**Hand-over note: cordless robotic pool cleaner**

I visited a chain of pool shops that sells to owners of family pools. Their customers are tired of trailing cables and of turning a dripping cleaner over to empty it. They want a cordless robotic pool cleaner, 20,000 a year.

**What it must do**
- Clean the floor, walls and waterline of pools up to 80 m² and 2 m deep.
- Run two hours on a charge, with enough travel to pass the whole floor three times.
- Pump 12 m³/h, hold back grains of 200 µm and larger, and store at least 2 litres of dirt.
- Let the owner empty it at the poolside without tools and without turning it over.
- Let the owner choose the programme from a phone before it goes in.

**Limits**
- It must fit the shops' rental lockers: 400 mm long, 450 mm wide, 300 mm high.
- Mass 10 kg at most, dry.
- One person lifts it out by hand or with a pole hook while it still holds about 5 litres. Take 150 N on whatever they lift it by.

**Supply**
- The shops already stock a 12.6 V, 3 A charger with a 5.5 x 2.1 mm plug, for 10.8 V packs. We must use it.
- Rated power is 81 W.

**Surroundings**
- Chlorinated or salted water up to 28 °C, sand, leaves, and full sun on the terrace.
- Electrics to IP68 at 2 m.
- Parts that wear on the pool surface must be replaceable by the shops with a screwdriver.

**Our side**
We make pool and garden appliances. We have press, sheet-metal, machining, moulding, welding and electronics lines, and regular suppliers of castings, extrusions, rubber, foam, springs, textiles, motors, bearings and batteries.

## Design

## What the pool asks for

- **Lift:** 10 kg plus 5 litres is 15 × 9.81 = 147 N, so 150 N on the grip.
- **Depth:** 2 m of water is 0.2 bar on every dry space.
- **Energy:** 81 W for 2 h is 162 Wh.
- **Walls:** the robot must weigh almost nothing under water, and something must press it on.

## Sink, but only just

Sealing the whole body fails. It encloses about 17 litres, which lift 167 N against 98 N of weight, so it would float. The body therefore floods, and only one inner box stays dry. I estimate 8.3 litres displaced and 8.5 kg of parts, so the robot sinks with 2 to 3 N. Two foam floats beside the basket help.

| Choice | Taken | Alternative and why it loses |
|---|---|---|
| Dry space | one box in a flooded body | sealed body: floats |
| Drive | one gearmotor a side, geared to both wheels | a motor per wheel: 2 × 360 g more, and two more sealed shafts |
| Brush drive | from the front wheels | own motor: another sealed shaft |
| Pump | axial propeller, jet upward | radial wheel: 12 m³/h at 0.5 m head and 2,800 rpm gives a specific speed near 270, far above its range |
| Dirt | basket lifted out of the top | tray under the floor: 15 kg to turn over |

The price of the geared brush is that it stops whenever the wheels stop.

## Wheels and brush from one pinion

The pinion has 19 teeth and each wheel ring 76, at module 2. Centres are 2 × (19 + 76)/2 = 95 mm, so the axles stand at ±95 mm. At 82 rpm the wheels turn at 20.5 rpm. On 170 mm tyres that is 10.9 m/min.

Inside each front ring, 68 teeth drive a 20-tooth gear, so the brush turns 3.4 times as fast as the wheel. Its surface overtakes the floor and throws dirt back to the mouth. The fin rings cover 8 × 33 = 264 mm. One pass of 80 m² is 303 m, or 28 minutes.

**Torque per side**
- At the 10 kg limit, 17 N of net weight and 8 N of jet load the tyres. With friction of 1 that is 25 × 0.085 / 2 = 1.1 N m.
- The brush adds an estimated 0.2 × 3.4 = 0.7 N m.
- The drive gives 3.2 N m at the wheel, and 5.5 N m peak.
- If one wheel takes the whole peak, the tooth force is 5.5 / 0.076 = 72 N. The pinion tooth sees 72 / (6.5 × 2 × 0.31) = 18 MPa, under the 30 MPa or so that acetal bears for a million bends; the rated torque gives 10 MPa.

Each wheel runs on a 32 mm HDPE bush that spans both the gear mesh and the middle of the tread. With 75 N on a wheel, the ribbed stub under the bush sees 75 × 31 / 270 = 9 MPa, where ABS yields near 40.

## Keeping the box dry

The box is 4 mm glass-filled PBT. At 2 m the water presses its lid down with 0.02 × 156 × 226 = 705 N, which helps the seal. Twenty screws squeeze a 3 mm cord into a 2.3 mm groove, or 23%.

Only three shafts pass the wall, each through two lip seals. Each drive shaft has its own 688 bearing. A sliding coupling lets the gearmotor stand 0.5 mm off, so nothing needs setting.

The pump motor takes 5.1 A × 10.8 V = 55 W and gives 0.15 N m × 293 rad/s = 44 W. The other 11 W leave through an aluminium seal carrier that reaches into the water.

## Water path and wall grip

Water enters a floor mouth, lifts a flap in the basket door and leaves through 180 µm mesh. A 48.8 mm propeller throws it out through the deck. I estimate 11.8 m³/h through 1,370 mm² of grille. That is 2.4 m/s and 3.3 kg/s × 2.4 = 8 N of thrust toward the surface being cleaned.

## Lifting it out

The grip is a pocket in the deck with a lip for fingers or a hook. The deck bears upward against six seats under the front cover, so the lift does not hang on the deck's screws. Four screws then take it into the tub. The pull acts at x −63, so the rear pair has the larger share: 150 × 53 / 86 / 2 = 46 N each. Six more lead it into the chassis.

## Materials and processes

At 20,000 a year moulds are justified for nearly everything. They ask for even walls and 0.6° of draft on most faces.

| Pieces | Material | Process |
|---|---|---|
| Chassis, tub, brush cores, magnet holder | ABS | injection moulded; slides for side holes |
| Covers, deck, lid parts, discs, caps, knob | ASA, for the sun | injection moulded |
| Power box and lid, hinge arms | PBT-GF30 | injection moulded; the box's bearing seats then bored |
| Pump housing, impeller | PP-GF30 | injection moulded |
| Wheels, pinions, roller gears, glands, support wheels, brush plugs | acetal | injection moulded |
| Wheel bushes | HDPE | injection moulded |
| Tyres; fin rings and inlet flap | TPU; TPE | injection moulded |
| Basket frame, door, duct, handle | PP | injection moulded; frame over the mesh |
| Mesh; drain flaps; battery pad | PET; silicone; foam | die cut |
| Port cap; floats | silicone; foam | pressed; foamed in a mould |
| Drive shafts; brush rod; catch spring | 316 stainless | turned, milled and ground; sawn; coiled |
| Seal carrier | 6061-T6 | turned, drilled, anodised |
| Coupling sliders | sintered steel | pressed and sintered |
| Motor brackets, pump plate | galvanised steel, 2.66 mm | stamped |
| Main board | FR4 | reflowed |

**Bought:** gearmotors, pump motor, 18-cell pack, bearings, seals, O-rings, charging socket, lamp, reed switch, magnet, desiccant bag, pins, screws, nuts and washers.

## Leads that never move

All wiring stays inside the box and ends in plugs on one board. The knob turns a magnet over a reed switch, so no switch shaft pierces the box. The box-lid leads have unlike plugs and 120 mm of slack.

## Assembly and service

1. Fit shafts, seals, motors, pack and board in the box. Hang the pump motor under its lid, close the box, then add impeller and pump housing.
2. Screw the box into the chassis from below.
3. Build covers, deck and tub as one top, lower it on and fix it with six screws.
4. Fit pinions, brushes and wheels, then the lid. The basket drops in last.

A tyre comes off after its cap, two screws and the disc. Fin rings slide off the brush cores once the brush is out.

## Check against the brief

| Target | Verdict |
|---|---|
| 400 × 450 × 300 mm | met: 361 × 391 × 258 mm, lid shut |
| 10 kg | to be tested: parts estimated at 8.5 kg; loads use 10 kg |
| Two hours at 81 W | to be tested: the 18 cells are of 3 Ah and hold 10.8 × 18 = 194 Wh, so they can lose a sixth with age. Cells of 2.5 Ah would hold 162 Wh, just enough when new. The price is a full charge of at least 18 / 3 = 6 hours, an hour longer |
| Three floor passes | to be tested: 4.3 on straight paths, less turns, overlap and time on the walls |
| 12 m³/h | missed on the estimate: 11.8, about seven tenths of it through the basket. Propeller and water path must be worked out again for 12 within the 81 W, with the seals below in place; a wider grille would weaken the jet's hold on walls |
| 2 litres of dirt | met: 84 × 225 × 166 mm inside is 3.1 litres, less about 0.4 for duct, flap and sloping door: about 2.7 litres |
| 200 µm grains | missed as drawn: the mesh is 180 µm, but the basket door has 0.3 mm of play at its rim and over the mouth, and some water passes the basket by. The door needs soft lips at rim and inlet, and the body needs sealed seams with meshed vents at its highest points, because 0.2 litres of caught air lifts 2 N and could float the robot |
| Emptying without tools | met: lid catch, lift-out basket, snap door |
| Phone | to be tested: the radio sits inside the plastic box |
| 150 N lift | to be tested on the grip |
| Charger | met: 5.5 × 2.1 mm socket for 5 A; the 3S pack fills at 3 × 4.2 = 12.6 V |
| IP68 at 2 m | to be tested, once stress and sag of the box's flat walls at 0.2 bar are worked out |
| Sun, pool water, sand and leaves | to be tested: chlorine on the acetal, sand in the open gears and at the seals, leaves in the 21 mm slot of the mouth |
| Wear parts by screwdriver | met: tyres, fin rings and support wheels |
| Walls and waterline | to be tested; see below |

**Weak spots still open**
- On a wall, buoyancy peels the tail off with an estimated 0.3 to 0.5 N m, and the jet holds it with about 0.8. At 10 kg the robot would weigh 17 N in water, twice the jet, so added mass costs wall climbing first. The mass must stay near 8.5 kg, and the floats be matched to the weighed parts. At the waterline each litre that rises clear adds 9.8 N, so how high the brush reaches must be worked out.
- The mouth is 12 mm above the floor, and the support wheels hang to 4 mm. A tall drain cover can strand the robot. The shops must tell us how tall the covers in their customers' pools are, before we settle the ground clearance.
- The fins overlap the floor by only 0.7 mm, which leaves little for wear. The rings need longer fins, for which the tunnel has about 3.5 mm of room.

The model that follows still has the open gaps and the present pump. Both hold up its release, because filtering and flow depend on them.

design.py (build123d, millimetres) builds the pieces and their assembly, and ends with product, the parts list, where each made piece names the folder of its shop programs. Its other words: bodies: what moves as one, the first standing still; joins: how the copies of a body hold; joints: a tree, each at 0 in the pose drawn; after: joints that move first; loose: taken away before the rest moves; stops: copies that meet at the end of a range; couples: gears, screws, belts and cables; rolls: how it runs on the floor; springs: their two ends; cables: drawn only; order: each copy with the way it comes from, and how far; show: about six seconds of the product at work; along: threaded on before the wire is fixed; limbs: a latch, tab or flap that bends as part of its piece; yearly: how many are made in a year; spec: the ratings, loads, sizes and flows of such a product; turn: leaves its place by turning; drives: what moves each axis. Part 1 of 3:

FILE: design.py
"""Cordless robotic pool cleaner. +x is the rear, z is up, and the origin lies on the floor midway between the wheels."""

import functools
import math

from build123d import *


# Moulding and screws
DRAFT = 0.6
WALL, COVER_WALL, BOX_WALL = 3.5, 2.5, 4.0
PLAY = 0.3
PILOT, BOSS, CLEAR = 2.3, 6.5, 3.3  # ST2.9 screws
BIG_PILOT, BIG_BOSS, BIG_CLEAR = 3.3, 9.0, 4.6  # ST4.2 screws
GLASS_PILOT, BIG_GLASS_PILOT = 2.5, 3.6  # in the glass-filled power box and its lid
SHEET_CORNER = 4
SIDES = (-1, 1)

# Skin of the body: z, front x, rear x, half width
SKIN = [(60, -162, 168, 154.0), (102, -156, 165, 153.4), (144, -144, 159.6, 152.2), (186, -127, 153.5, 148), (228, -105, 146, 134), (270, -79, 137.5, 107)]
CORNER_R, SHOULDER_R = 32, 12
CROWN_X, CROWN_Z, CROWN_R, CROWN_DROP, CROWN_HALF = -8, 49, 215, 20, 170
RIM_X, RIM_TOP, RIM_R = -25, 182.5, 550
SEAM, SEAM_GAP = [(29, 100), (11, 130)], 3.4  # x, y of the joint between cover and lid, set back beside the deck for the lid to clear

# Gears: module 2, 20 degrees
MODULE, PRESSURE_ANGLE, BACKLASH = 2, 20, 0.4
PINION_TEETH, RING_TEETH, PINION_W = 19, 76, 6.5  # the pinion runs 2 clear of rim and tyre
INNER_TEETH, ROLLER_TEETH, ROLLER_GEAR_W = 68, 20, 7

# Wheels; heights run outward from the inner face of the gear ring
TYRE_R, TREAD_DEPTH, TREAD_RIBS = 85, 2.4, 64
TYRE_GRIP = 0.6  # the tyre stretches on over keys, which drive it, and grows by 0.55
AXLE_X, AXLE_Z = MODULE * (PINION_TEETH + RING_TEETH) / 2, TYRE_R
WHEEL_Y, WHEEL_W, WEB_Z, RIM_END, SPOKE_TOP = 158, 37, 8.5, 34, 30
WHEEL_R, DISC_R, RIM_KEYS = 78.5, 69, 8
TYRE_FLANGE_R, DISC_FOOT = 65, 32  # the skirt of the disc traps the flange of the tyre on the spokes
SCAR_ROOM = 0.6  # lip and keyways of the tyre clear the gate scars of disc and wheel
SPOKES, HOOP_R, INNER_HOOP_R, INNER_SPOKE_TOP = 16, 59.5, 31, 20
FLOOD_HOLES, VENT_HOLES = (38, 9), (63.3, 4.4)  # radius and diameter
HUB_D, HUB_PLAY, HUB_Z = 31, 0.25, (-8, 24)
BUSH_D, BUSH_FLANGE, STUB_R, STUB_TOP = 25, 33, 10.4, 16
CAP_R, CAP_TAIL_R, CAP_X, CAP_TAIL_X, CAP_T = 26, 19, 4, -42, 2.2
CAP_GROOVES, CAP_GROOVE = (30, 37, 44), (2.6, 0.6, 13)  # radii; width, depth and half length
DISC_SCREWS, DISC_SEAT = (-40, 22), 29.3
HOOK_X, HOOK_Y, HOOK_W, HOOK_T, HOOK_Z, BARB = -20, 18, 8, 1.4, 25, 0.6
CAP_TURN = -15

# Brushes
ROLLER_OFFSET, ROLLER_ANGLE = MODULE * (INNER_TEETH - ROLLER_TEETH) / 2, 235
ROLLER_X = -AXLE_X + ROLLER_OFFSET * math.cos(math.radians(ROLLER_ANGLE))
ROLLER_Z = AXLE_Z + ROLLER_OFFSET * math.sin(math.radians(ROLLER_ANGLE))
BRUSH_R, FINS, FIN_RINGS, FIN_RING_W = 46.1, 24, 4, 33  # with rings and tyres stretched on, the soft fins reach 0.7 past the floor, and bend as they wipe it
RING_GRIP, RING_WALL = 1.3, 6  # a ring is 5 % under size, and grows by 1 on its core
CORE_D, CORE_END, CORE_L = 50, 136.4, 136.1
CORE_RIM, CORE_HOLES = 1.5, (6, 16, 8)  # the rim ends short of the hub; number, radius and diameter of the flood holes
PLUG_D, PLUG_L = 45.6, 12
JOURNAL_D, HEX_AF, HEX_L = 15.6, 12.6, 19
ROD_D, ROD_L, ROD_BORE = 7.938, 332, 8.2

# Chassis
FLOOR_Z, SIDE_Y, GUARD_R, GUARD_Y, TUNNEL_R = 12, 140, 72.5, 156.5, 50.5
FRONT_X, FRONT_TOP, REAR_X, REAR_TOP, HEEL = -140, 125, 156, 97, (137, 40)
SHELF_Z, SHELF_HALF = 75.5, 121
SIDE_RIB_XS, FLOOR_RIB_YS, SLOT_RIB_X, SLOT_RIB_L = (-112, -84, -56, -28), (26, 82), 13.5, 76
MOUTH_X, MOUTH_HALF, SPRUE_X = (84, 112), 77, 54
SPIGOT_H, SPIGOT_TAPER, SPIGOT_BORE = 6, 12, (86.8, 108, 73.8)  # front, rear and half width of the bore
GUIDE_X, GUIDE_Y, REST_Y = (72, 132), 118, 100
SUPPORTS = [(-42, -58), (-42, 0), (-42, 58), (40, -118), (40, 118)]
SUPPORT_Z, SUPPORT_D, SUPPORT_W, SUPPORT_AXLE, SUPPORT_SCREW = 14, 20, 7, 3.5, (6.2, 10.2)
DRAIN_X, DRAIN_Y, DRAIN_FLAP, DRAIN_SCREW = 28, 52, (38, 56, 1.5), (-13, 18)
DRAIN_HOLE, DRAIN_SEAT = 5.9, FLOOR_Z - 0.8 * DRAIN_FLAP[2]
FLOOR_RIB_TOP, SIDE_RIB_Y, GUARD_SPOKES = 34, 117, 12
FLOAT, FLOAT_Y, FLOAT_LEAD = (56, 17, 134), 127.1, (11, 20)

# Tub
TUB_FRONT_Z, TUB_REAR_Z, ARCH_R, ARCH_Y = 104, 72, GUARD_R + PLAY, 134.2
WELL_X, WELL_HALF, WELL_R, LIP = 152.5, 137, 22, (2.2, 3)
WELL_LEAD = (151, 157, 1.6)  # foot, top and depth of the chamfer on the rear lip
BAY_X, BAY_HALF = -109, 127
RECESS_HALF, RECESS_X, RECESS_Z = 52, 155.2, 101
NOSE_X, NOSE_Z, NOSE_HALF = 158.2, 137, 9
REAR_SCREW_YS, REAR_SCREW_Z, REAR_PAD_X = (-101, -24, 24, 101), 80, 163.2
FRONT_SCREW_YS, FRONT_SCREW_Z, FRONT_PAD_X = (-70, 70), 114, -148.4
COVER_LIP_Z, LIP_Y, COVER_FRONT = (190, 224), 113, -132.3
TOP_X, TOP_HALF, TOP_R = -93, 125, 20
KNEE_Z = 212
COVER_SCREWS = [(-116, 70, 184), (-30, 133, 206)]  # x, y, seat

# Power box
BOX_X, BOX_HALF, BOX_R, BOX_Z, BOX_STEP = (-67.5, 41.6), 112, 10, 36, (-112, 106)
FLANGE_Z, FLANGE_T, FLANGE_W, SCREW_LINE = 151, 3.5, 13, 8
CORD_D, GROOVE_W, GROOVE_DEPTH, BEAD = 3, 4, 2.3, 1.6
BOX_LID_Z = FLANGE_Z + FLANGE_T + GROOVE_DEPTH
BOX_TOP = BOX_LID_Z + BOX_WALL
FLANGE_PITCH, FLANGE_SIDE_XS = 44, (-69, -25, 24)
FEET = [(x, side * 95) for x in (-48, 28) for side in SIDES]
SEAL_D, SEAL_W, SHAFT_D = 16, 5, 8  # 688 bearing and 8 x 16 x 5 lip seals
SEAT_D = 15.98  # bored to 16 N7
BEARING_Y, NOSE_D, GLAND_SCREW_X, GLAND_D, GLAND_T = 112, 22, 14.5, 18, 3
GLAND_PILOT, TRACK_D = 1.5, 7.92  # the seals run on 8 h11, which passes the bearing freely
GLAND_Y = BEARING_Y + 3 * SEAL_W + GLAND_PILOT
SUMP_X, SUMP_HALF, SUMP_Z = (-44, 34), 69, 140
DOME_X, DOME_HALF, DOME_Z = (-107, -54), 95, 206
SADDLE_Y, SADDLE_Z, BULKHEAD_T, BULKHEAD_Z = 45, 70, 3.4, (96, 108)

# Drives
MOTOR_D, MOTOR_L, MOTOR_Y, MOTOR_OFFSET, MOTOR_PCD, MOTOR_SHAFT_D, MOTOR_SHAFT_L = 37, 83, 91, 7, 31, 6, 12  # 37 mm gearmotor
MOTOR_CAN_R, MOTOR_FLATS = 17.9, 4.5
SHEET_T, BRACKET_HALF, BRACKET_DROP, BRACKET_RISE, BRACKET_FOOT, BRACKET_SCREW = 2.66, 22, 30, 14, 16.5, (16, 11)
SHAFT_Y, SHAFT_HUB_D, SHAFT_HUB_L, COLLAR_D = 95, 17, 13, 10
FORK_W, FORK_L, SLIDER_W, SLIDER_T, SLIDER_FLOAT = 11, 8.5, 10, 8, 0.5
SHAFT_FLAT, PINION_HUB_D, PINION_HUB_L, THREAD_D, THREAD_L = 3, 14, 12, 5, 6.5
PUMP_X, PUMP_MOTOR_D, PUMP_MOTOR_L, PUMP_PCD = -1, 45, 33, 27
PUMP_PLATE, PUMP_PLATE_SCREW, PUMP_PLATE_TOP = (44, 120), (15, 53), 133
BRACKET_HOLE, MOTOR_HOLE, PLATE_HOLE = 12.2, 3.4, 14.2
PUMP_MOTOR_Z = PUMP_PLATE_TOP - SHEET_T
PUMP_PILOT, PUMP_PILOT_L = 14, 5
CARRIER_RIM, CARRIER_D, CARRIER_H, CARRIER_TOWER = (50, 3), 44, 9, 14
CARRIER_RING, CARRIER_GROOVE, HEAD_POCKET = (40, 2), (40.8, 5, 2.65), (6.5, 2.8)  # O-ring; root, height and width of its groove
IMPELLER_Z, IMPELLER_H, IMPELLER_R, IMPELLER_HUB, BLADES, BLADE_SWEEP = 172, 14, 24.4, 14, 3, 70
HOUSING_Z, HOUSING_TOP, HOUSING_R, THROAT_Z, THROAT_R = 153, 227.3, 28.5, 198, 25
LUG_R, LUG_ANGLES, LUG_D, LUG_T, COMB_RIBS, COMB_R = 35.5, (-65, 65, 180), 10, 4.6, 18, 32.5

# Electrics
BATTERY, BATTERY_X = (38, 168, 70), -44
PAD, PAD_SQUEEZE, HOLD_POST = (20, 40, 5), 1.5, (-36, 16)  # x and half width of the post
SOCKET_YS, REED_PLUG, CHARGE_PLUG, LAMP_PLUG = {"battery": -27, "pump": 27, "thermistor": -45, "motor": 66}, (-14, -14), (21, 12), (-23, 22)
BOARD, BOARD_X, BOARD_Z, BOARD_HOLES = (60, 170, 1.6), -76, 118, [(x, side * 79) for x in (-24, 6) for side in SIDES]
PANEL_X, PANEL_HALF, PANEL_Z = (-107, -85), 44, 220
KNOB, KNOB_D, KNOB_SHAFT, KNOB_TURN, MAGNET_R, HOLDER_D, HOLDER_Z = (-96, -22), 18, 8, 90, 14, 12, DOME_Z + 1
PORT, LAMP, PORT_Z, PORT_D, PORT_BOSS = (-94.5, 24), (-94.5, 3), 213, 8, 15
PORT_SHANK, PORT_FLANGE, PORT_RING, PORT_NUT, TETHER = 17, (14, 3), (8, 1.5), (11, 3), (14.5, 3)  # the last: reach and diameter

# Deck
DECK_Z, DECK_BASE, DECK_X, DECK_HALF, DECK_R = 243, 228, (-70, 54), 92, (32, 52)
FLARE_END, FLARE_ANGLE, FLARE_T = 4, 30, 2.9
OUTLET_X, OUTLET_R, GRILLE_X, GRILLE_R, GRILLE_TOP = 8, 29.4, 7, 18, 240
OUTLET_FOOT_R, FUNNEL_ANGLE = 29, 45
GRIP_X, GRIP_HALF, GRIP_DEPTH, GRIP_RIB_Y = (-55, -29), 60, 28, 22
FINGER_HALF, GRIP_ROOF, GRIP_LIP, GRIP_RIB_Z = 52, 4, (4, 8), 214
WING_X, WING_Y, VENT = (-46, 23), 113.5, (12, 79)
LEDGE, STOP_T, POCKET_Y, POCKET_R = 2.6, 3.8, (95.8, 98.2), 48.3
DECK_SCREWS, DECK_SEAT = [(-68, 92), (-38, 107), (10, 107)], 234.5

# Lid, as shut
PIVOT_X, PIVOT_Z, LID_OPEN, PIN_D, PIN_L = -12, 229.8, 110, 4, 20
ARM_Y, ARM_T = (114, 124), 7
ARM_X, ARM_SCREW_YS, ARM_SEAT, ARM_PLATE_T = 36.5, (109, 133), 203, 4
LID_PANEL_X, LID_PANEL_HALF, LID_PANEL_R, LID_FLANGE = 124, 114, 24, 9
EAR, EAR_SEAT, TAB_HALF, TAB_Z, LID_RIB_XS = (114, 95), 197, 50, 127, (48, 88, 118)
HOLD_RIB_Y, CREASE = 40, (104, 88, 40)  # rear, half width and corner of the crease in the panel
CATCH_X, CATCH_Z, CATCH_HALF, CATCH_TURN, TRUNNION_D = 147, 187.5, 13, 4, 4
KEEPER_TOP, KEEPER_T, KEEPER_SCREW, TAIL_TOP = 185.3, 2.5, (142, 21), 200.5
BRIDGE_X, BRIDGE_HALF, BRIDGE_Z = (126.6, 129.6), 85, 194
SPRING_X, SPRING_D, SPRING_WIRE, SPRING_TOP = 138.5, 6, 0.8, 198

# Basket, upright, about the pin of its door
BASKET_X, BASKET_HALF, BASKET_TOP, BASKET_R, BASKET_WALL, BASKET_DRAFT = (-6, 85.2), 116, (189, 153), (6, 12), 2.4, 0.8
BASKET_SEATED = (63.5, 0, 22)
BASKET_BESIDE, BASKET_YAW = (372, 27, 6), -4.5
BASKET_BLEND, BAR, MESH_T, MESH_HOLE = 3, 5, 0.3, 10
HANDLE_X, HANDLE_HALF, HANDLE_SEAT, HANDLE_H = 41, 52, 175, 20  # the handle stands over the centre of mass
DOOR_SLOPE, DOOR_DEPTH, DOOR_KNEE, DOOR_END, DOOR_RISE, DOOR_RAKE = 9, 6, 70.5, 92.5, 30, 60
DOOR_SWING, DOOR_OVER = 90 + BASKET_DRAFT + DOOR_SLOPE, 16
DOOR_PIN_D, DOOR_PIN_L, LUG_OUT = 3, 14, 3.4
TONGUE_HALF, TONGUE_Z, TONGUE_WINDOW, TONGUE_BEND = 8, (36, 77), (60, 66), 9
TONGUE_T, TONGUE_GAP, TONGUE_BITE, TONGUE_KNEE, TONGUE_FLARE = 2.6, 0.15, 2.5, 68.5, 3
DUCT_X, DUCT_HALF, DUCT_TOP, DUCT_SEAT, DUCT_SCREW_Y = (18, 50), 79, 42, 3.5, 89
FLAP_HALF, FLAP_T, FLAP_HINGE, FLAP_OPEN = 84, 1.6, 0.8, 70


# Plain solids with draft, from which the features are made


def slope(angle):
    return math.tan(math.radians(angle))


def polar(r, angle):
    return r * math.cos(math.radians(angle)), r * math.sin(math.radians(angle))


def slab(x0, x1, y0, y1, z0, z1):
    return Solid.make_box(x1 - x0, y1 - y0, z1 - z0, Plane((x0, y0, z0)))


def outline(x0, x1, y0, y1, r, z, grow=0.0):
    """A rectangle with round corners at height z; r may be (front, rear)."""
    x0, x1, y0, y1 = x0 - grow, x1 + grow, y0 - grow, y1 + grow
    if not r:
        return Wire.make_polygon([(x0, y0, z), (x1, y0, z), (x1, y1, z), (x0, y1, z)])
    front, rear = (v + grow for v in (r if isinstance(r, tuple) else (r, r)))
    corners = [(x1 - rear, y0 + rear, rear), (x1 - rear, y1 - rear, rear), (x0 + front, y1 - front, front), (x0 + front, y0 + front, front)]
    arcs = [[Vector(x, y, z) + Vector(*polar(radius, 90 * k - 90 + a)) for a in (0, 45, 90)] for k, (x, y, radius) in enumerate(corners)]
    return Wire([edge for k, arc in enumerate(arcs) for edge in (Edge.make_three_point_arc(*arc), Edge.make_line(arc[2], arcs[(k + 1) % 4][0]))])


def drafted(x0, x1, y0, y1, z0, z1, r=0, draft=DRAFT, grow=0.0):
    """A block of these sizes at z0 that narrows toward z1; a negative draft widens it."""
    if not draft:
        return Solid.extrude(Face(outline(x0, x1, y0, y1, r, z0, grow)), (0, 0, z1 - z0))
    return Solid.make_loft([outline(x0, x1, y0, y1, r, z0, grow), outline(x0, x1, y0, y1, r, z1, grow - abs(z1 - z0) * slope(draft))], ruled=True)


def turned(at, way, profile):
    """A solid of revolution from (radius, distance along way)."""
    return Plane(at, z_dir=way) * Solid.revolve(Face(Wire.make_polygon([(r, 0, h) for r, h in profile])), 360, Axis.Z)


def peg(at, way, d, length, draft=DRAFT):
    """A round pin or hole, d across at its start, that narrows along way; a negative draft widens it."""
    return turned(at, way, [(0, 0), (d / 2, 0), (d / 2 - length * slope(draft), length), (0, length)])


def bore(at, way, d, depth, lead=0.4, draft=0.0):
    """A hole with a lead-in chamfer at its mouth."""
    return turned(at, way, [(0, 0), (d / 2 + lead, 0), (d / 2, lead), (d / 2 - depth * slope(draft), depth), (0, depth)])


def pilot(at, way, depth, d=PILOT):
    """The cored hole of a thread-forming screw."""
    return bore(at, way, d, depth, 0.3, DRAFT)


def across(points, y0, y1):
    """A polygon of (x, z) drawn along y."""
    return Solid.extrude(Face(Wire.make_polygon([(x, y0, z) for x, z in points])), (0, y1 - y0, 0))


def drum(x, z, r, y0, y1):
    return Solid.make_cylinder(r, y1 - y0, Plane((x, y0, z), x_dir=(0, 0, -1), z_dir=(0, 1, 0)))


def paired(*shapes):
    """Features of the right side with their twins on the left."""
    return [*shapes, *(shape.mirror(Plane.XZ) for shape in shapes)]


def outboard(x, y, z, side=1, turn=0.0):
    """A place whose z points out along an axle, turned from +x toward +z."""
    along, up = polar(1, turn)
    return Plane((x, side * y, z), x_dir=(along, 0, up), z_dir=(0, side, 0)).location


def seat(at, way):
    """The place of a screw whose head looks along way."""
    return Plane(at, z_dir=way).location


def gear_outline(teeth, z, thin, addendum=MODULE, dedendum=1.25 * MODULE):
    """Involute teeth, the first on +x, thinned by so much at the pitch circle."""
    pitch_r = MODULE * teeth / 2
    base_r = pitch_r * math.cos(math.radians(PRESSURE_ANGLE))
    involute = lambda r: math.sqrt(max(r / base_r, 1) ** 2 - 1) - math.acos(min(base_r / r, 1))
    half = lambda r: math.degrees((math.pi * MODULE / 2 - thin) / (2 * pitch_r) + involute(pitch_r) - involute(r))
    radii = (pitch_r - dedendum, pitch_r, pitch_r + addendum)
    flanks = [[Vector(*polar(r, 360 * k / teeth + way * half(r)), z) for r in radii[::-way]] for k in range(teeth) for way in SIDES]
    return Wire([edge for k, flank in enumerate(flanks) for edge in (Edge.make_three_point_arc(*flank), Edge.make_line(flank[2], flanks[(k + 1) % len(flanks)][0]))])


def gear(teeth, z0, z1, thin=BACKLASH / 2, draft=DRAFT, addendum=MODULE, dedendum=1.25 * MODULE):
    """A toothed disc at full size at z0, with draft toward z1."""
    loss = abs(z1 - z0) * slope(draft)
    return Solid.make_loft([gear_outline(teeth, z0, thin, addendum, dedendum), gear_outline(teeth, z1, thin + 2 * loss, addendum - loss, dedendum + loss)], ruled=True)


def star(count, corners, z):
    """A closed outline that repeats (radius, offset across) corners round the axis."""
    return Wire.make_polygon([Vector(r, side, z).rotate(Axis.Z, 360 * k / count) for k in range(count) for r, side in corners])


def flatted(d, flat, z0, z1, draft=0.0):
    """A round shaft or bore with a flat on +x, of these sizes at z0."""
    shaft = peg((0, 0, z0), UP if z1 > z0 else DOWN, d, abs(z1 - z0), draft)
    return shaft - drafted(flat, d, -d, d, z0, z1, draft=-draft)


UP, DOWN, REARWARD, FORWARD, RIGHT, LEFT = (0, 0, 1), (0, 0, -1), (1, 0, 0), (-1, 0, 0), (0, 1, 0), (0, -1, 0)
FAR = 400


# The skin, from which tub, cover and lid are cut


@functools.cache
def flanks(inset=0.0):
    """The walls of the body, all round."""
    sections = []
    for k, (z, front, rear, half) in enumerate(SKIN):
        below, above = SKIN[max(k - 1, 0)], SKIN[min(k + 1, len(SKIN) - 1)]
        a, b, c = (inset * math.hypot(1, (above[i] - below[i]) / (above[0] - below[0])) for i in (1, 2, 3))
        sections.append(outline(front + a, rear - b, c - half, half - c, CORNER_R - inset, z))
    return Solid.make_loft(sections)


@functools.cache
def crown(inset=0.0):
    """The barrel that roofs the body."""
    top, edge = CROWN_Z + CROWN_R - inset, CROWN_Z + CROWN_R - CROWN_DROP - inset
    arc = Edge.make_three_point_arc((CROWN_X, -CROWN_HALF, edge), (CROWN_X, 0, top), (CROWN_X, CROWN_HALF, edge))
    ends = Wire.make_polygon([arc @ 1, (CROWN_X, CROWN_HALF, CROWN_Z), (CROWN_X, -CROWN_HALF, CROWN_Z), arc @ 0], close=False)
    axis = Axis((CROWN_X, 0, CROWN_Z), RIGHT)
    return Solid.revolve(Face(Wire([arc, *ends.edges()])).rotate(axis, -100), 200, axis)


@functools.cache
def canopy(inset=0.0):
    """Walls and roof with the blend of the shoulder between them."""
    solid = (flanks(inset) & crown(inset)).solid()
    roof = max(solid.faces(), key=lambda face: face.center().Z)
    return solid.fillet(SHOULDER_R - inset, roof.edges())


def under_rim(lift=0.0):
    """All that lies below the arc on which tub and canopy meet."""
    return drum(RIM_X, RIM_TOP - RIM_R, RIM_R + lift, -FAR, FAR)


def behind_seam(gap=0.0):
    """All that lies on the lid's side of the joint with the front cover."""
    right = [(x + gap, y) for x, y in SEAM] + [(SEAM[-1][0] + gap, FAR), (FAR, FAR)]
    return Solid.extrude(Face(Wire.make_polygon([(x, y, 0) for x, y in right] + [(x, -y, 0) for x, y in right[::-1]])), (0, 0, FAR))


def deck_plan(z0, z1, grow=0.0, draft=0.0):
    return drafted(*DECK_X, -DECK_HALF, DECK_HALF, z0, z1, DECK_R, draft, grow)


def dish(grow=0.0, rear=FAR):
    """The flared wall in front of the deck, open to the rear."""
    foot = DECK_Z - COVER_WALL
    return drafted(DECK_X[0], FAR, -DECK_HALF, DECK_HALF, foot, foot + 30, DECK_R, -FLARE_ANGLE, grow) & slab(-FAR, rear, -FAR, FAR, 0, FAR)


# Body


def tray(inset=0.0, half=FAR):
    """The side view of floor, brush tunnel and end walls, drawn across the robot."""
    r, top = TUNNEL_R + inset, 200
    lean = lambda height: height * slope(DRAFT)
    corners = [
        (ROLLER_X + r, ROLLER_Z),
        (ROLLER_X + r + lean(ROLLER_Z - FLOOR_Z), FLOOR_Z + inset),
        (HEEL[0] - inset / 2, FLOOR_Z + inset),
        (REAR_X - inset, HEEL[1] + inset / 3),
        (REAR_X - inset + lean(top - HEEL[1]), top),
        (FRONT_X + inset - lean(top - ROLLER_Z - r), top),
        (FRONT_X + inset, ROLLER_Z + r + 0.4),
        (ROLLER_X, ROLLER_Z + r),
    ]
    walls = Wire.make_polygon([(x, -half, z) for x, z in corners], close=False)
    dx, dz = polar(r, 45)
    tunnel = Edge.make_three_point_arc(walls @ 1, (ROLLER_X + dx, -half, ROLLER_Z + dz), walls @ 0)
    return Solid.extrude(Face(Wire([*walls.edges(), tunnel])), (0, 2 * half, 0))


def seated():
    """The place of the shut door of the seated basket."""
    return Pos(BASKET_SEATED) * Rot(0, -DOOR_SLOPE, 0)


def under_door(lift=0.0):
    """All that lies below that door."""
    return seated() * slab(-FAR, FAR, -FAR, FAR, -FAR, lift - DOOR_DEPTH)


def roller_bore():
    return bore((ROLLER_X, WHEEL_Y - 0.5, ROLLER_Z), LEFT, JOURNAL_D + 0.4, 24, draft=DRAFT)


def chassis_pilots():
    """Holes for the screws of the tub: rear ones, front ones."""
    return ([pilot((REAR_PAD_X, y, REAR_SCREW_Z), FORWARD, 8.5) for y in REAR_SCREW_YS], [pilot((FRONT_PAD_X, y, FRONT_SCREW_Z), REARWARD, 9) for y in FRONT_SCREW_YS])


def floor_openings():
    """Windows and screw holes through the floor."""
    slots = [drafted(DRAIN_X + dx - 2, DRAIN_X + dx + 2, side * DRAIN_Y - 22, side * DRAIN_Y + 22, FLOOR_Z, FLOOR_Z + WALL, 1.5) for side in SIDES for dx in (-2, 5, 12)]
    return [*slots, *(peg((x, y, FLOOR_Z), UP, BIG_CLEAR, WALL, 0) for x, y in FEET)]


def mouth(grow=0.0):
    return drafted(*MOUTH_X, -MOUTH_HALF, MOUTH_HALF, FLOOR_Z, FLOOR_Z + 16, 3, 1, grow)


def mouth_spigot():
    """Stands in the inlet of the basket door: it locates the basket, and keeps the dirt from passing it by."""
    return seated() * drafted(DUCT_X[0] + 2, DUCT_X[1] - 2, 2 - DUCT_HALF, DUCT_HALF - 2, -DOOR_DEPTH, SPIGOT_H - DOOR_DEPTH, 3, SPIGOT_TAPER, -0.2)


def mouth_passage():
    front, rear, half = SPIGOT_BORE
    return [mouth() & under_door(-COVER_WALL), drafted(front, rear, -half, half, FLOOR_Z, FLOOR_Z + 24, 1.5) & under_door(SPIGOT_H)]


def support_pocket(x, y, grow=0.0):
    """The pocket of a support wheel and the slot of its axle, open downward."""
    half_x, half_y, slot = SUPPORT_D / 2 + 1.5, SUPPORT_W / 2 + 0.6, SUPPORT_AXLE / 2 + 0.15
    return [
        drafted(x - half_x, x + half_x, y - half_y, y + half_y, FLOOR_Z, SUPPORT_Z + half_x + grow, 1, DRAFT, grow),
        drafted(x - slot, x + slot, y - 13, y + 13, FLOOR_Z, SUPPORT_Z + slot + grow, 0, DRAFT, grow),
    ]


SUPPORT_SCREWS = [(x + SUPPORT_SCREW[0], y + side * SUPPORT_SCREW[1]) for x, y in SUPPORTS for side in SIDES]
DRAIN_SCREWS = [(DRAIN_X + DRAIN_SCREW[0], side * DRAIN_Y + end * DRAIN_SCREW[1]) for side in SIDES for end in SIDES]
STUB_END = WHEEL_Y + STUB_TOP


def between_plates():
    return drafted(-FAR, FAR, 4.2 - SIDE_Y, SIDE_Y - 4.2, FLOOR_Z, 200, draft=-DRAFT)


def beside_tray():
    """The room between the side plates that opens downward."""
    return drafted(-FAR, FAR, 2.6 - SIDE_Y, SIDE_Y - 2.6, -20, 200, grow=20 * slope(DRAFT))


def baffle(x, top, way):
    """The flange on an end wall that reaches to the tub, so that the pump draws through the basket."""
    plan = (flanks(WALL + PLAY) & slab(-FAR, FAR, -FAR, FAR, 0, top)).faces().sort_by(Axis.Z)[-1]
    wedge = across([(x - way, top), (x - way, top - 2.8), (x + way * 20, top - 2.4), (x + way * 20, top)], 2 - SIDE_Y, SIDE_Y - 2)
    return Solid.extrude(plan, (0, 0, -3)) & wedge


def make_chassis():
    inside, outside, floor = between_plates(), beside_tray(), FLOOR_Z + WALL
    with BuildPart() as chassis:
        # tray between two side plates
        add(tray(0, SIDE_Y) & slab(-FAR, FAR, -FAR, FAR, 0, REAR_TOP))
        add([drum(x, AXLE_Z, GUARD_R, -SIDE_Y, SIDE_Y) for x in (-AXLE_X, AXLE_X)])
        add(slab(-AXLE_X, AXLE_X, -SIDE_Y, SIDE_Y, AXLE_Z, AXLE_Z + GUARD_R - 2))
        add([tray(WALL) & inside, outside - tray()], mode=Mode.SUBTRACT)
        add([inside & slab(REAR_X - 6, FAR, -FAR, FAR, REAR_TOP, FAR), inside & slab(-FAR, FRONT_X + 6, -FAR, FAR, FRONT_TOP, FAR)], mode=Mode.SUBTRACT)
        # wheel guards, and ribbed stub axles
        for x in (-AXLE_X, AXLE_X):
            root = outboard(x, SIDE_Y, AXLE_Z)
            depth, stub = GUARD_Y - SIDE_Y, STUB_END - SIDE_Y
            guard = root * Rot(0, 0, -90) * turned((0, 0, 0), UP, [(GUARD_R - 2.8, 0), (GUARD_R, 0), (GUARD_R - 0.2, depth), (GUARD_R - 2.6, depth)])
            add(paired(guard, peg((x, SIDE_Y, AXLE_Z), RIGHT, BIG_BOSS + 0.8, stub)))
            add(paired(*(root * Rot(0, 0, a) * drafted(STUB_R + 1, GUARD_R - 1, -1.1, 1.1, 0, 8) for a in range(0, 360, 360 // GUARD_SPOKES))))
            for r, half, height in ((HUB_D / 2, 1.15, WHEEL_Y + HUB_Z[0] - PLAY - SIDE_Y), (STUB_R, 1.2, stub)):
                add(paired(*(root * Rot(0, 0, a) * drafted(-r, r, -half, half, 0, height) for a in (0, 60, 120))))
            add(paired(pilot((x, STUB_END, AXLE_Z), LEFT, stub, BIG_PILOT)), mode=Mode.SUBTRACT)
        add(paired(peg((ROLLER_X, SIDE_Y, ROLLER_Z), RIGHT, JOURNAL_D + 6.4, WHEEL_Y - 0.5 - SIDE_Y)))
        add(paired(roller_bore()), mode=Mode.SUBTRACT)
        # slots for the glands of the power box, and the shelves that meet the tub
        slot = GLAND_D / 2 + PLAY
        add([drum(0, AXLE_Z, slot, -FAR, FAR), across([(-slot, AXLE_Z), (slot, AXLE_Z), (slot + 1.5, 170), (-slot - 1.5, 170)], -FAR, FAR)], mode=Mode.SUBTRACT)
        add(paired(outboard(0, SIDE_Y, SHELF_Z - 1.5) * drafted(-25.5, 25.5, -1.5, 1.5, 0, GUARD_Y - SIDE_Y)))
        add(paired(*(outboard(end * SLOT_RIB_X, SIDE_Y, SHELF_Z - 1) * drafted(-1.3, 1.3, -SLOT_RIB_L, 0, 0, 6) for end in SIDES)))
        add(across([(REAR_X, TUB_REAR_Z), (REAR_PAD_X, TUB_REAR_Z + 0.2), (REAR_PAD_X, TUB_REAR_Z + 2.4), (REAR_X, TUB_REAR_Z + 2.6)], -SHELF_HALF, SHELF_HALF))
        add(across([(FRONT_X, TUB_FRONT_Z), (FRONT_PAD_X, TUB_FRONT_Z + 0.2), (FRONT_PAD_X, TUB_FRONT_Z + 2.4), (FRONT_X, TUB_FRONT_Z + 2.6)], -SHELF_HALF, SHELF_HALF))
        add([baffle(FRONT_X, FRONT_TOP, -1), baffle(REAR_X, REAR_TOP, 1)])
        add([peg((REAR_PAD_X, y, REAR_SCREW_Z), FORWARD, BOSS, REAR_PAD_X - REAR_X, -DRAFT) for y in REAR_SCREW_YS])
        add([peg((FRONT_PAD_X, y, FRONT_SCREW_Z), REARWARD, BOSS, FRONT_X - FRONT_PAD_X, -DRAFT) for y in FRONT_SCREW_YS])
        add([hole for end in chassis_pilots() for hole in end], mode=Mode.SUBTRACT)
        # ribs along the floor and up the side plates, and gussets between tunnel and front wall
        add(paired(*(drafted(ROLLER_X + TUNNEL_R + 2, BASKET_SEATED[0] - 12, y - 1.3, y + 1.3, floor, FLOOR_RIB_TOP) for y in FLOOR_RIB_YS)))
        add(paired(*(drafted(x - 0.7, x + 0.7, SIDE_RIB_Y, SIDE_Y - 2.5, FRONT_TOP, floor, draft=-DRAFT) & tray(1) for x in SIDE_RIB_XS)))
        add([drafted(FRONT_X + 1, FRONT_X + 21, y - 0.9, y + 0.9, FRONT_TOP - 2, ROLLER_Z, draft=-DRAFT) & tray(1) for y in range(-120, 121, 30)])
        # suction mouth, and the rests and guides of the basket
        add([mouth(COVER_WALL) & under_door(), mouth_spigot()])
        add(paired(drafted(BASKET_SEATED[0] + 6, HEEL[0] - 6, REST_Y - 1.1, REST_Y + 1.1, floor, 30) & under_door()))
        for x in GUIDE_X:
            rib = drafted(x - 1.6, x + 1.6, GUIDE_Y, SIDE_Y - 0.5, floor, 110)
            add(paired(rib.chamfer(12, None, rib.edges().filter_by(Axis.X).group_by(Axis.Z)[-1].sort_by(Axis.Y)[:1])))
        # pockets of the support wheels and bosses in the floor
        add([pocket for x, y in SUPPORTS for pocket in support_pocket(x, y, COVER_WALL)])
        add([peg((x, y, floor), UP, BIG_BOSS, 9.5) for x, y in SUPPORT_SCREWS])
        add([boss for x, y in DRAIN_SCREWS for boss in (peg((x, y, floor), UP, BOSS, 6.5), peg((x, y, FLOOR_Z), DOWN, DRAIN_HOLE - 0.1, FLOOR_Z - DRAIN_SEAT))])
        add(peg((SPRUE_X, 0, FLOOR_Z), DOWN, 6, FLOOR_Z - DRAIN_SEAT, 10))
        add([pocket for x, y in SUPPORTS for pocket in support_pocket(x, y)], mode=Mode.SUBTRACT)
        add([pilot((x, y, FLOOR_Z), UP, 10.5, BIG_PILOT) for x, y in SUPPORT_SCREWS], mode=Mode.SUBTRACT)
        add([pilot((x, y, DRAIN_SEAT), UP, 9.3) for x, y in DRAIN_SCREWS], mode=Mode.SUBTRACT)
        add([*mouth_passage(), *floor_openings()], mode=Mode.SUBTRACT)
    return chassis.part


def tub_cutaways():
    """What lies below the edge of the tub: wheel arches, and slots over the glands."""
    slot, tongue = GLAND_D / 2 + PLAY, AXLE_X - ARCH_R
    arches = [drum(x, AXLE_Z, ARCH_R, ARCH_Y, FAR) for x in (-AXLE_X, AXLE_X)]
    below = [slab(tongue, FAR, ARCH_Y, FAR, 0, AXLE_Z), slab(-FAR, -tongue, ARCH_Y, FAR, 0, AXLE_Z), slab(-tongue, tongue, ARCH_Y, FAR, 0, SHELF_Z + PLAY)]
    gland = [drum(0, AXLE_Z, slot, ARCH_Y, FAR), slab(-slot, slot, ARCH_Y, FAR, 0, AXLE_Z)]
    outside = drafted(-FAR, FAR, ARCH_Y, FAR, 60, 170)
    return [slab(-FAR, FAR, -FAR, FAR, 0, TUB_REAR_Z), slab(-FAR, -AXLE_X, -FAR, FAR, 0, TUB_FRONT_Z), *paired(*(cut & outside for cut in (*arches, *below, *gland)))]


def tub_recess(grow=0.0):
    """The seat of the latch in the rear wall."""
    return drafted(RECESS_X + 0.7, 200, 0.7 - RECESS_HALF, RECESS_HALF - 0.7, RECESS_Z - grow, 170, 3, -DRAFT, grow)


def tub_opening():
    return [drafted(-20, WELL_X, -WELL_HALF, WELL_HALF, 140, 200, WELL_R, -DRAFT), drafted(BAY_X, 20, -BAY_HALF, BAY_HALF, 140, 200, WELL_R, -DRAFT)]


def tub_holes():
    """Screw holes with their spot faces: rear ones, front ones."""
    hole = lambda at, way: turned(at, way, [(0, -3), (CLEAR / 2, -3), (CLEAR / 2, WALL), (3.4, WALL), (3.6, 12), (0, 12)])
    return [hole((REAR_PAD_X, y, REAR_SCREW_Z), REARWARD) for y in REAR_SCREW_YS], [hole((FRONT_PAD_X, y, FRONT_SCREW_Z), FORWARD) for y in FRONT_SCREW_YS]


def tower_bores():
    return paired(*(turned(at, DOWN, [(0, 0), (CLEAR / 2, 0), (CLEAR / 2, WALL), (BOSS / 2, WALL), (BOSS / 2 + 0.4, 40), (0, 40)]) - under_rim(-PLAY - WALL - 1) for at in COVER_SCREWS))


def make_tub():
    outer = flanks() & under_rim(-PLAY)
    within = flanks(WALL / 2)
    with BuildPart() as tub:
        add(outer)
        add((flanks(WALL) & under_rim(-PLAY - WALL)) - tub_recess(COVER_WALL), mode=Mode.SUBTRACT)
        # lip round the well, inside the lid
        lip = drafted(-20, WELL_X, -WELL_HALF, WELL_HALF, 140, 200, WELL_R, 0, LIP[0]) & slab(20, FAR, -FAR, FAR, 0, FAR)
        add((lip & under_rim(LIP[1])) - under_rim(-1))
        add([*tub_opening(), tub_recess()], mode=Mode.SUBTRACT)
        # lead-in for the basket
        add(across([(WELL_X - 1, WELL_LEAD[0]), (WELL_X, WELL_LEAD[0]), (WELL_X + WELL_LEAD[2], WELL_LEAD[1]), (WELL_X - 1, WELL_LEAD[1])], WELL_R - WELL_HALF, WELL_HALF - WELL_R), mode=Mode.SUBTRACT)
        # nose for the catch, and the framed pocket under it
        add(across([(RECESS_X - 1, NOSE_Z - 0.1), (NOSE_X, NOSE_Z), (NOSE_X, NOSE_Z + 1.2), (RECESS_X - 1, NOSE_Z + 8)], -NOSE_HALF, NOSE_HALF))
        add(drafted(RECESS_X - 1, 164.4, -22, 22, RECESS_Z - 1, RECESS_Z + 3, 1.5))
        add(drafted(NOSE_X + 0.4, 162.6, -20, 20, RECESS_Z + 3, RECESS_Z - 0.5, 0.8), mode=Mode.SUBTRACT)
        add(drafted(WELL_X - 2, NOSE_X - 2, -20, 20, RECESS_Z - 4, RECESS_Z + 0.5), mode=Mode.SUBTRACT)
        # flat pads for the screws
        add([drafted(REAR_PAD_X + 0.1, 180, y - 4, y + 4, REAR_SCREW_Z - 4.5, REAR_SCREW_Z + 8, draft=-DRAFT) & within for y in REAR_SCREW_YS])
        add([drafted(-180, FRONT_PAD_X - 0.1, y - 4, y + 4, FRONT_SCREW_Z - 4.5, FRONT_SCREW_Z + 10, draft=-DRAFT) & within for y in FRONT_SCREW_YS])
        # hollow towers that carry the front cover
        add(paired(*(peg(at, DOWN, BOSS + 3.5, 40, -DRAFT) - under_rim(-PLAY - WALL / 2) for at in COVER_SCREWS)))
        add(tower_bores(), mode=Mode.SUBTRACT)
        add([hole for end in tub_holes() for hole in end], mode=Mode.SUBTRACT)
        add(tub_cutaways(), mode=Mode.SUBTRACT)
    return tub.part


def switch_panel(grow=0.0):
    """The pocket for knob and charging socket."""
    return drafted(*PANEL_X, -PANEL_HALF, PANEL_HALF, PANEL_Z - grow, 262, 10, -2, grow)


def top_plan(grow=0.0):
    """The outline of the top cover."""
    return drafted(TOP_X, FAR, -TOP_HALF, TOP_HALF, 210, 270, TOP_R, -DRAFT, grow)


def top_wells():
    """The bosses of the top cover stand in wells of the front cover, on the screws of the deck."""
    return paired(*(turned((x, y, DECK_SEAT), UP, [(0, 0), (CLEAR / 2, 0), (CLEAR / 2, COVER_WALL), (BOSS / 2 + PLAY, COVER_WALL), (BOSS / 2 + 2 * PLAY, 25), (0, 25)]) for x, y in DECK_SCREWS))


def before_grip(gap=0.0):
    """All that lies in front of the wall that closes the hand grip."""
    face = lambda z: PANEL_X[1] + COVER_WALL + (z - PANEL_Z) * slope(2) + 0.2 + gap
    return across([(-FAR, 200), (face(200), 200), (face(270), 270), (-FAR, 270)], -FAR, FAR)


def deck_room():
    """The opening that the deck slides into from the rear."""
    return [dish(0.4), slab(0, FAR, -POCKET_Y[1] - 0.4, POCKET_Y[1] + 0.4, DECK_BASE, FAR)]


def make_front_cover():
    within, low = canopy(COVER_WALL / 2), DECK_Z - GRIP_DEPTH - COVER_WALL
    with BuildPart() as cover:
        add(canopy() - behind_seam())
        add(canopy(COVER_WALL).cut(top_plan(COVER_WALL), switch_panel(COVER_WALL)), mode=Mode.SUBTRACT)
        # lips that the skirts of the lid shut over
        x = SEAM[-1][0]
        add(paired(within & slab(x - 3, x, SEAM[-1][1], FAR, 170, FAR), canopy(3) & slab(x, x + 9, 100, FAR, *COVER_LIP_Z)))
        band = lambda front, rear, low: (behind_seam(front) - behind_seam(rear)) & slab(-FAR, FAR, LIP_Y, FAR, low, FAR)
        add(paired(within & band(-2.5, 0, COVER_LIP_Z[1]), canopy(3) & band(-0.5, SEAM_GAP + 1, COVER_LIP_Z[1])))
        add(canopy(2 * COVER_WALL) - switch_panel(COVER_WALL), mode=Mode.SUBTRACT)
        # the ribbed wall that closes the hand grip
        half = FINGER_HALF + 2 * COVER_WALL
        add(drafted(PANEL_X[1], DECK_X[0], -half, half, low, 260, draft=-DRAFT) & before_grip() & within)
        add(paired(drafted(PANEL_X[1] + 1, PANEL_X[1] + 7, GRIP_RIB_Y - 0.7, GRIP_RIB_Y + 0.7, low + COVER_WALL + 0.5, 260, draft=-DRAFT) & within))
        # bosses for the tub and wells for the deck, with the webs that carry the weight of the robot
        for x, y, z in COVER_SCREWS:
            add(paired(peg((x, y, z), UP, BOSS, 60, -DRAFT) & within))
            add(paired(pilot((x, y, z), UP, 22) & canopy(COVER_WALL)), mode=Mode.SUBTRACT)
        (front, inner), (middle, y), (rear, _) = DECK_SCREWS
        webs = [(middle, rear, y - 0.9, y + 0.9), (middle - 0.9, middle + 0.9, y, FAR), (front - 0.9, front + 0.9, inner, FAR), (-FAR, front, inner - 0.9, inner + 0.9)]
        add(paired(*(drafted(*web, DECK_SEAT + 1, 270, draft=-DRAFT) & within for web in webs)))
        add(paired(*(drafted(x - 0.8, x + 0.8, end + 2, FAR, KNEE_Z, 270, draft=-DRAFT) & within for x, root, end in deck_seats()[:2])))
        add(paired(*(peg((x, y, DECK_SEAT), UP, BOSS + 4.8, 25, -DRAFT) & within for x, y in DECK_SCREWS)))
        # recess for the top cover
        add(top_plan(PLAY) - canopy(COVER_WALL), mode=Mode.SUBTRACT)
        add([under_rim(), switch_panel(), *deck_room(), *top_wells(), slab(-FAR, COVER_FRONT, -FAR, FAR, 0, FAR)], mode=Mode.SUBTRACT)
        # stops of the knob, and holes for it, the lamp, the socket and the tail of its cap
        add([Pos(*KNOB) * Rot(0, 0, a) * drafted(KNOB_D / 2 + 0.6, KNOB_D / 2 + 3, y - 1, y + 1, PANEL_Z - 1, PANEL_Z + 4) for a, y in ((45, -2.5), (45 + KNOB_TURN, 2.5))])
        add([peg((*at, PANEL_Z - COVER_WALL), UP, d, COVER_WALL, 0) for at, d in ((KNOB, KNOB_SHAFT + 0.4), (LAMP, PORT_FLANGE[0] + 1), (PORT, PORT_FLANGE[0] + 3), ((PORT[0], PORT[1] + TETHER[0]), TETHER[1] + 0.4))], mode=Mode.SUBTRACT)
    return cover.part


def make_top_cover():
    with BuildPart() as cover:
        add((canopy() & top_plan()) - behind_seam())
        add(canopy(COVER_WALL), mode=Mode.SUBTRACT)
        add([switch_panel(PLAY), *deck_room()], mode=Mode.SUBTRACT)
        # bosses
        for x, y in DECK_SCREWS:
            add(paired(peg((x, y, DECK_SEAT + COVER_WALL), UP, BOSS, 25, -DRAFT) & canopy(COVER_WALL / 2)))
            add(paired(pilot((x, y, DECK_SEAT + COVER_WALL), UP, 22) & canopy(COVER_WALL - 0.4)), mode=Mode.SUBTRACT)
    return cover.part


def funnel(grow=0.0):
    """The outlet, from the throat of the pump up to the deck."""
    outlet = turned((OUTLET_X, 0, 0), UP, [(0, DECK_BASE), (OUTLET_FOOT_R + grow, DECK_BASE), (OUTLET_R + grow, DECK_Z), (0, DECK_Z)])
    return outlet & peg((PUMP_X, 0, DECK_BASE), UP, 2 * (THROAT_R + grow), DECK_Z - DECK_BASE, -FUNNEL_ANGLE)


def grip(grow=0.0):
    """The pocket that the hand reaches into."""
    return drafted(*GRIP_X, -GRIP_HALF, GRIP_HALF, DECK_Z, DECK_Z - GRIP_DEPTH - grow, 7, 3, grow)


def finger_room():
    """Runs forward from the pocket under the roof of the grip, behind a lip that fingers or the hook of a pole lift the robot by."""
    start, low, high = GRIP_X[0] + 5, DECK_Z - GRIP_DEPTH, DECK_Z - GRIP_ROOF
    section = lambda x, grow: Wire.make_polygon([(x, side * (FINGER_HALF + grow), z) for side, z in ((-1, low - grow), (1, low - grow), (1, high + grow), (-1, high + grow))])
    room = Solid.make_loft([section(start, 0), section(start - 60, 60 * slope(DRAFT))], ruled=True)
    back, foot = GRIP_X[0] - GRIP_LIP[0], DECK_Z - GRIP_LIP[1]
    return room - across([(back - 2, high + 1), (back + 1, foot), (start, foot - 0.2), (start, high + 1)], -FAR, FAR)


def pivot_bore():
    return bore((PIVOT_X, WING_Y, PIVOT_Z), LEFT, PIN_D - 0.08, WING_Y - DECK_HALF - 1)


def wing(x0, x1, z0, z1, end, root=DECK_HALF - 1):
    """A bar that reaches out from the side of the deck, flat underneath."""
    loss = (end - root - 1) * slope(DRAFT)
    section = lambda y, less: Wire.make_polygon([(x0 + less, y, z0), (x1 - less, y, z0), (x1 - less, y, z1 - less), (x0 + less, y, z1 - less)])
    return Solid.make_loft([section(root, 0), section(end, loss)], ruled=True)


def deck_seats():
    """x, inner end and outer end of the hollow bars that the deck is screwed by."""
    return [(x, DECK_HALF - 1 if x > WING_X[0] else FINGER_HALF + 1, y + WING_Y - DECK_SCREWS[-1][1]) for x, y in DECK_SCREWS]


def gusset(x, y0, y1, top, tip):
    """A rib under the deck that runs out sideways from the grip, and rises to the height tip."""
    side_view = Wire.make_polygon([(-FAR, y0, GRIP_RIB_Z), (-FAR, y0 + 10, GRIP_RIB_Z), (-FAR, y1, tip), (-FAR, y1, top), (-FAR, y0, top)])
    return drafted(x - 1.1, x + 1.1, y0, y1, top, GRIP_RIB_Z) & Solid.extrude(Face(side_view), (2 * FAR, 0, 0))

def make_deck():
    underside, wing_top = DECK_Z - COVER_WALL, DECK_BASE + COVER_WALL
    with BuildPart() as deck:
        # floor with its skirt, and the ledge that the lid shuts on
        add(deck_plan(DECK_Z, DECK_BASE, draft=-DRAFT))
        add([deck_plan(DECK_BASE, wing_top, LEDGE) & slab(FLARE_END, FAR, -FAR, FAR, 0, FAR), drafted(DECK_X[1] - 1.5, DECK_X[1] + 1.5, -41, 41, DECK_BASE, DECK_BASE + 5)])
        add(paired(wing(*WING_X, DECK_BASE, wing_top, WING_Y), wing(FLARE_END, WING_X[1] - 3, DECK_BASE, DECK_BASE + STOP_T, ARM_Y[1])))
        # pockets behind the flare, which the flanges of the lid shut into; narrowed to the edge of the cover
        swing = drum(PIVOT_X, PIVOT_Z, POCKET_R, -FAR, FAR)
        walls = [drafted(FLARE_END - 1, FAR, *POCKET_Y, DECK_BASE, 260), wing(FLARE_END - 2.4, FLARE_END, DECK_BASE, 260, POCKET_Y[1] - 0.4) - dish(-FLARE_T / 2), slab(FLARE_END, FAR, 70, POCKET_Y[0] + 1, DECK_BASE, wing_top)]
        add(paired(*(wall & crown() & swing for wall in walls)))
        # ears for the hinge pins, and raised seats for the screws
        add(paired(peg((PIVOT_X, WING_Y, PIVOT_Z), LEFT, 9, WING_Y - DECK_HALF + 1, -DRAFT)))
        add(paired(*(wing(x - 5.9, x + 5.9, DECK_BASE, DECK_SEAT + (end - root - 7) * slope(DRAFT), end, root) for x, root, end in deck_seats())))
        add(deck_plan(underside, DECK_BASE, -COVER_WALL, -DRAFT), mode=Mode.SUBTRACT)
        add(paired(*(drafted(x - 3.4, x + 3.4, root + 2, end - 2.2, DECK_BASE, DECK_SEAT - COVER_WALL, 2) for x, root, end in deck_seats())), mode=Mode.SUBTRACT)
        add(paired(pivot_bore(), *(peg((x, y, DECK_BASE), UP, CLEAR, 8, 0) for x, y in DECK_SCREWS)), mode=Mode.SUBTRACT)
        add((dish(0, FLARE_END) & crown()) - dish(-FLARE_T))
        # hand grip, and the ribs that lead its load to the screws
        half, low = FINGER_HALF + COVER_WALL + 0.4, DECK_Z - GRIP_DEPTH - COVER_WALL
        add([grip(COVER_WALL), drafted(PANEL_X[1], GRIP_X[0] + 2, -half, half, DECK_Z - GRIP_ROOF - 1, low), drafted(DECK_X[0] + 1, GRIP_X[0] + 2, 0.2 - half, half - 0.2, DECK_Z - 1, DECK_BASE)])
        (front, root, end), (middle, *_) = deck_seats()[:2]
        add(paired(*(gusset(front + side * 4.5, root, end - 1, DECK_BASE + 0.5, DECK_BASE) for side in SIDES), gusset(middle, GRIP_HALF, DECK_HALF - 1, underside + 0.5, DECK_BASE - 0.5)))
        add(paired(drafted(front + 3.5, front + 5.5, root, DECK_HALF, DECK_BASE, underside + 0.5, draft=-DRAFT) & deck_plan(DECK_BASE, DECK_Z, -1)))
        add([grip(), finger_room(), before_grip(PLAY)], mode=Mode.SUBTRACT)
        # outlet with its grille of ring and cross
        add(funnel(COVER_WALL))
        add(funnel(), mode=Mode.SUBTRACT)
        height = GRILLE_TOP - DECK_BASE
        ring = turned((GRILLE_X, 0, DECK_BASE), UP, [(GRILLE_R - 2.2, 0), (GRILLE_R, 0), (GRILLE_R - 0.2, height), (GRILLE_R - 2, height)])
        bars = [Pos(GRILLE_X, 0) * Rot(0, 0, a) * drafted(-40, 40, -1.1, 1.1, DECK_BASE, GRILLE_TOP) for a in (0, 90)]
        add([bar & funnel(1) for bar in (ring, *bars)])
        add(paired(peg((*VENT, underside), UP, 3, COVER_WALL, 0)), mode=Mode.SUBTRACT)
    return deck.part


# Lid


def lid_panel_plan(grow=0.0, draft=0.0):
    return drafted(-40, LID_PANEL_X, -LID_PANEL_HALF, LID_PANEL_HALF, 270, 170, LID_PANEL_R, draft, grow)


def lid_opening():
    return lid_panel_plan(3 * PLAY, DRAFT)


def lid_ear():
    """The tab that the panel is screwed to, within the opening of the frame."""
    x, y = EAR
    return drafted(x - 6, LID_PANEL_X + 12, y - 6, y + 6, EAR_SEAT, EAR_SEAT - COVER_WALL, 5.5, 0)


def lid_tab():
    """The room of the tab that reaches down into the seat of the latch."""
    return drafted(140, 200, -TAB_HALF, TAB_HALF, 170, TAB_Z)


def make_lid_frame():
    within, opening = canopy(COVER_WALL / 2), lid_opening()
    with BuildPart() as frame:
        add(canopy() & behind_seam(SEAM_GAP))
        add(canopy(COVER_WALL), mode=Mode.SUBTRACT)
        add(paired(*((drafted(x - 1.1, x + 1.1, 100, 170, 245, 150) & within) - canopy(5.5) for x in LID_RIB_XS)))
        add(under_rim() - lid_tab(), mode=Mode.SUBTRACT)
        add(opening, mode=Mode.SUBTRACT)
        # ears for the panel, on channels that hang from the rear band
        x, y = EAR
        channel = drafted(LID_PANEL_X - 8, 160, y - 6.4, y + 6.4, 225, EAR_SEAT - COVER_WALL) - drafted(LID_PANEL_X + 2.5, 170, y - 4, y + 4, EAR_SEAT - 3, 225)
        add(paired(lid_ear() - drafted(LID_PANEL_X + 2.5, 170, y - 4, y + 4, EAR_SEAT - 3, 225), (channel & within) - opening))
        add(paired(peg((x, y, EAR_SEAT), DOWN, CLEAR, COVER_WALL, 0)), mode=Mode.SUBTRACT)
        # posts for the arms
        add(paired(peg((ARM_X, ARM_SCREW_YS[1], ARM_SEAT), UP, BOSS, 40, -DRAFT) & within))
        add(paired(pilot((ARM_X, ARM_SCREW_YS[1], ARM_SEAT), UP, 24) & canopy(COVER_WALL)), mode=Mode.SUBTRACT)
        # bearings, stop and screw bosses of the catch
        cheek = CATCH_HALF + 0.5
        add(paired(drafted(CATCH_X - 8, 160, cheek + 0.2, cheek + 4.2, KEEPER_TOP, 210, draft=-DRAFT) & within, peg((*KEEPER_SCREW, KEEPER_TOP), UP, BOSS, 30, -DRAFT) & within))
        add([drafted(BRIDGE_X[1] - 1, 134.5, y - 1, y + 1, TAIL_TOP, 215, draft=-DRAFT) & within for y in (-8, 0, 8)])
        add(paired(drafted(BRIDGE_X[1] - 1, CATCH_X - 7, cheek + 0.6, cheek + 2.8, BRIDGE_Z + 2, 215, draft=-DRAFT) & within))
        add(catch_bridge() & within)
        slot = TRUNNION_D / 2 + 0.15
        add(slab(CATCH_X - slot, CATCH_X + slot, -cheek - 5, cheek + 5, KEEPER_TOP, CATCH_Z + slot), mode=Mode.SUBTRACT)
        add(paired(pilot((*KEEPER_SCREW, KEEPER_TOP), UP, 22) & canopy(COVER_WALL)), mode=Mode.SUBTRACT)
        add(catch_notch(), mode=Mode.SUBTRACT)
    return frame.part


def catch_bridge():
    """The rib that carries the rear band across the notch of the catch."""
    section = lambda z, half, grow: outline(BRIDGE_X[0] - grow, BRIDGE_X[1] + grow, -half, half, 0, z)
    return Solid.make_loft([section(BRIDGE_Z, KEEPER_SCREW[1], 0), section(220, BRIDGE_HALF, (220 - BRIDGE_Z) * slope(DRAFT))], ruled=True)


def catch_notch():
    return slab(134.8, 180, -CATCH_HALF - 0.4, CATCH_HALF + 0.4, 100, 220)


def post_cores():
    """The tall posts of the arms are cored from the outside."""
    return paired(peg((ARM_X, ARM_SCREW_YS[0], ARM_SEAT + 15.5), UP, 3.4, 40, -DRAFT))


def make_lid_panel():
    within = crown(COVER_WALL / 2)
    plan = lid_panel_plan(2 * PLAY, DRAFT)
    blank = (plan & behind_seam(SEAM_GAP)) - deck_plan(170, 270, 2)
    with BuildPart() as panel:
        add((blank & crown()) - crown(COVER_WALL))
        # flanges along the frame and round the deck, which keep the water from passing the basket by
        outer = (plan - lid_panel_plan(-3, -DRAFT)) & slab(ARM_X, FAR, -FAR, FAR, 0, FAR)
        add(((outer & within) - crown(LID_FLANGE)).cut(*paired(slab(EAR[0] - 8, FAR, EAR[1] - 8, EAR[1] + 8, 0, FAR))))
        front, low = SEAM[0][0] + SEAM_GAP, DECK_BASE + COVER_WALL + 0.5
        inner = [deck_plan(262, low, 4.7, DRAFT) & drafted(front, FAR, -FAR, FAR, 262, low), drafted(front, front + 2.4, 0.3 - POCKET_Y[0], POCKET_Y[0] - 0.3, 262, low)]
        add([(flange - deck_plan(262, low, 2.1, -DRAFT)) & within for flange in inner])
        # posts for the arms and ears, and ribs that stiffen the flange between them
        for (x, y), z, depth in (((ARM_X, ARM_SCREW_YS[0]), ARM_SEAT, 14), (EAR, EAR_SEAT, 24)):
            add(paired(peg((x, y, z), UP, BOSS, 60, -DRAFT) & within))
            add(paired(pilot((x, y, z), UP, depth) & crown(COVER_WALL)), mode=Mode.SUBTRACT)
        add(post_cores(), mode=Mode.SUBTRACT)
        add(paired(*((drafted(x - 1, x + 1, LID_PANEL_HALF - 14, LID_PANEL_HALF - 1.5, 255, 200) & within) - crown(LID_FLANGE - 1) for x in (58, 84))))
        # ribs that keep the basket down by its handle, and the crease round the middle
        x, z = BASKET_SEATED[0] + HANDLE_X, BASKET_SEATED[2] + HANDLE_SEAT + HANDLE_H + PLAY
        add(paired(drafted(x - 8, LID_PANEL_X - 1.5, HOLD_RIB_Y - 0.9, HOLD_RIB_Y + 0.9, z, 240, draft=-DRAFT) & within))
        rear, half, r = CREASE
        crease = drafted(0, rear, -half, half, 200, 270, r, 0, 0.8) - drafted(0, rear, -half, half, 200, 270, r, 0, -0.8)
        add((crease & slab(DECK_X[1] + 10, FAR, -FAR, FAR, 0, FAR) & within) - crown(COVER_WALL + 0.8))
    return panel.part


def hinge_arm(side):
    """A cranked arm about its pin, as it lies with the lid shut; z runs along the pin."""
    swung_shut = lambda x, y: Vector(x, y).rotate(Axis.Z, -LID_OPEN)
    x, y = ARM_X - PIVOT_X, ARM_SEAT - PIVOT_Z
    top, half, middle = DECK_BASE - PIVOT_Z, (ARM_Y[1] - ARM_Y[0]) / 2, sum(ARM_Y) / 2
    inner = [swung_shut(*corner) for corner in ((0, top), (36, top), (42.5, 10))]
    outer = [swung_shut(*corner) for corner in ((50, 10), (40, top - ARM_T), (0, top - ARM_T))]
    plate = [middle - ARM_SCREW_YS[1] - 5, middle - ARM_SCREW_YS[0] + 5]
    with BuildPart() as arm:
        with BuildSketch() as crank:
            with BuildLine():
                Polyline(*inner, (x - 6.5, y - 0.6), (x + 2, y - 0.6), (x + 2, y - ARM_PLATE_T - 1), *outer, close=True)
            make_face()
            fillet([v for v in crank.vertices() if v.X < 0 and v.Y < -30], 4)
        extrude(amount=half, both=True, taper=DRAFT)
        add([peg((0, 0, 0), way, 12, half) for way in (UP, DOWN)])
        add([drafted(x - 7, x + 7, y - ARM_PLATE_T, y, 0, end, 1, grow=0.11) for end in plate])
        add([peg((x, y + 1, middle - screw), LEFT, CLEAR, ARM_PLATE_T + 2, 0) for screw in ARM_SCREW_YS], mode=Mode.SUBTRACT)
        add([bore((0, 0, way[2] * -half), way, PIN_D + 0.25, half) for way in (UP, DOWN)], mode=Mode.SUBTRACT)
        if side < 0:
            mirror(about=Plane.XY, mode=Mode.REPLACE)
    return arm.part
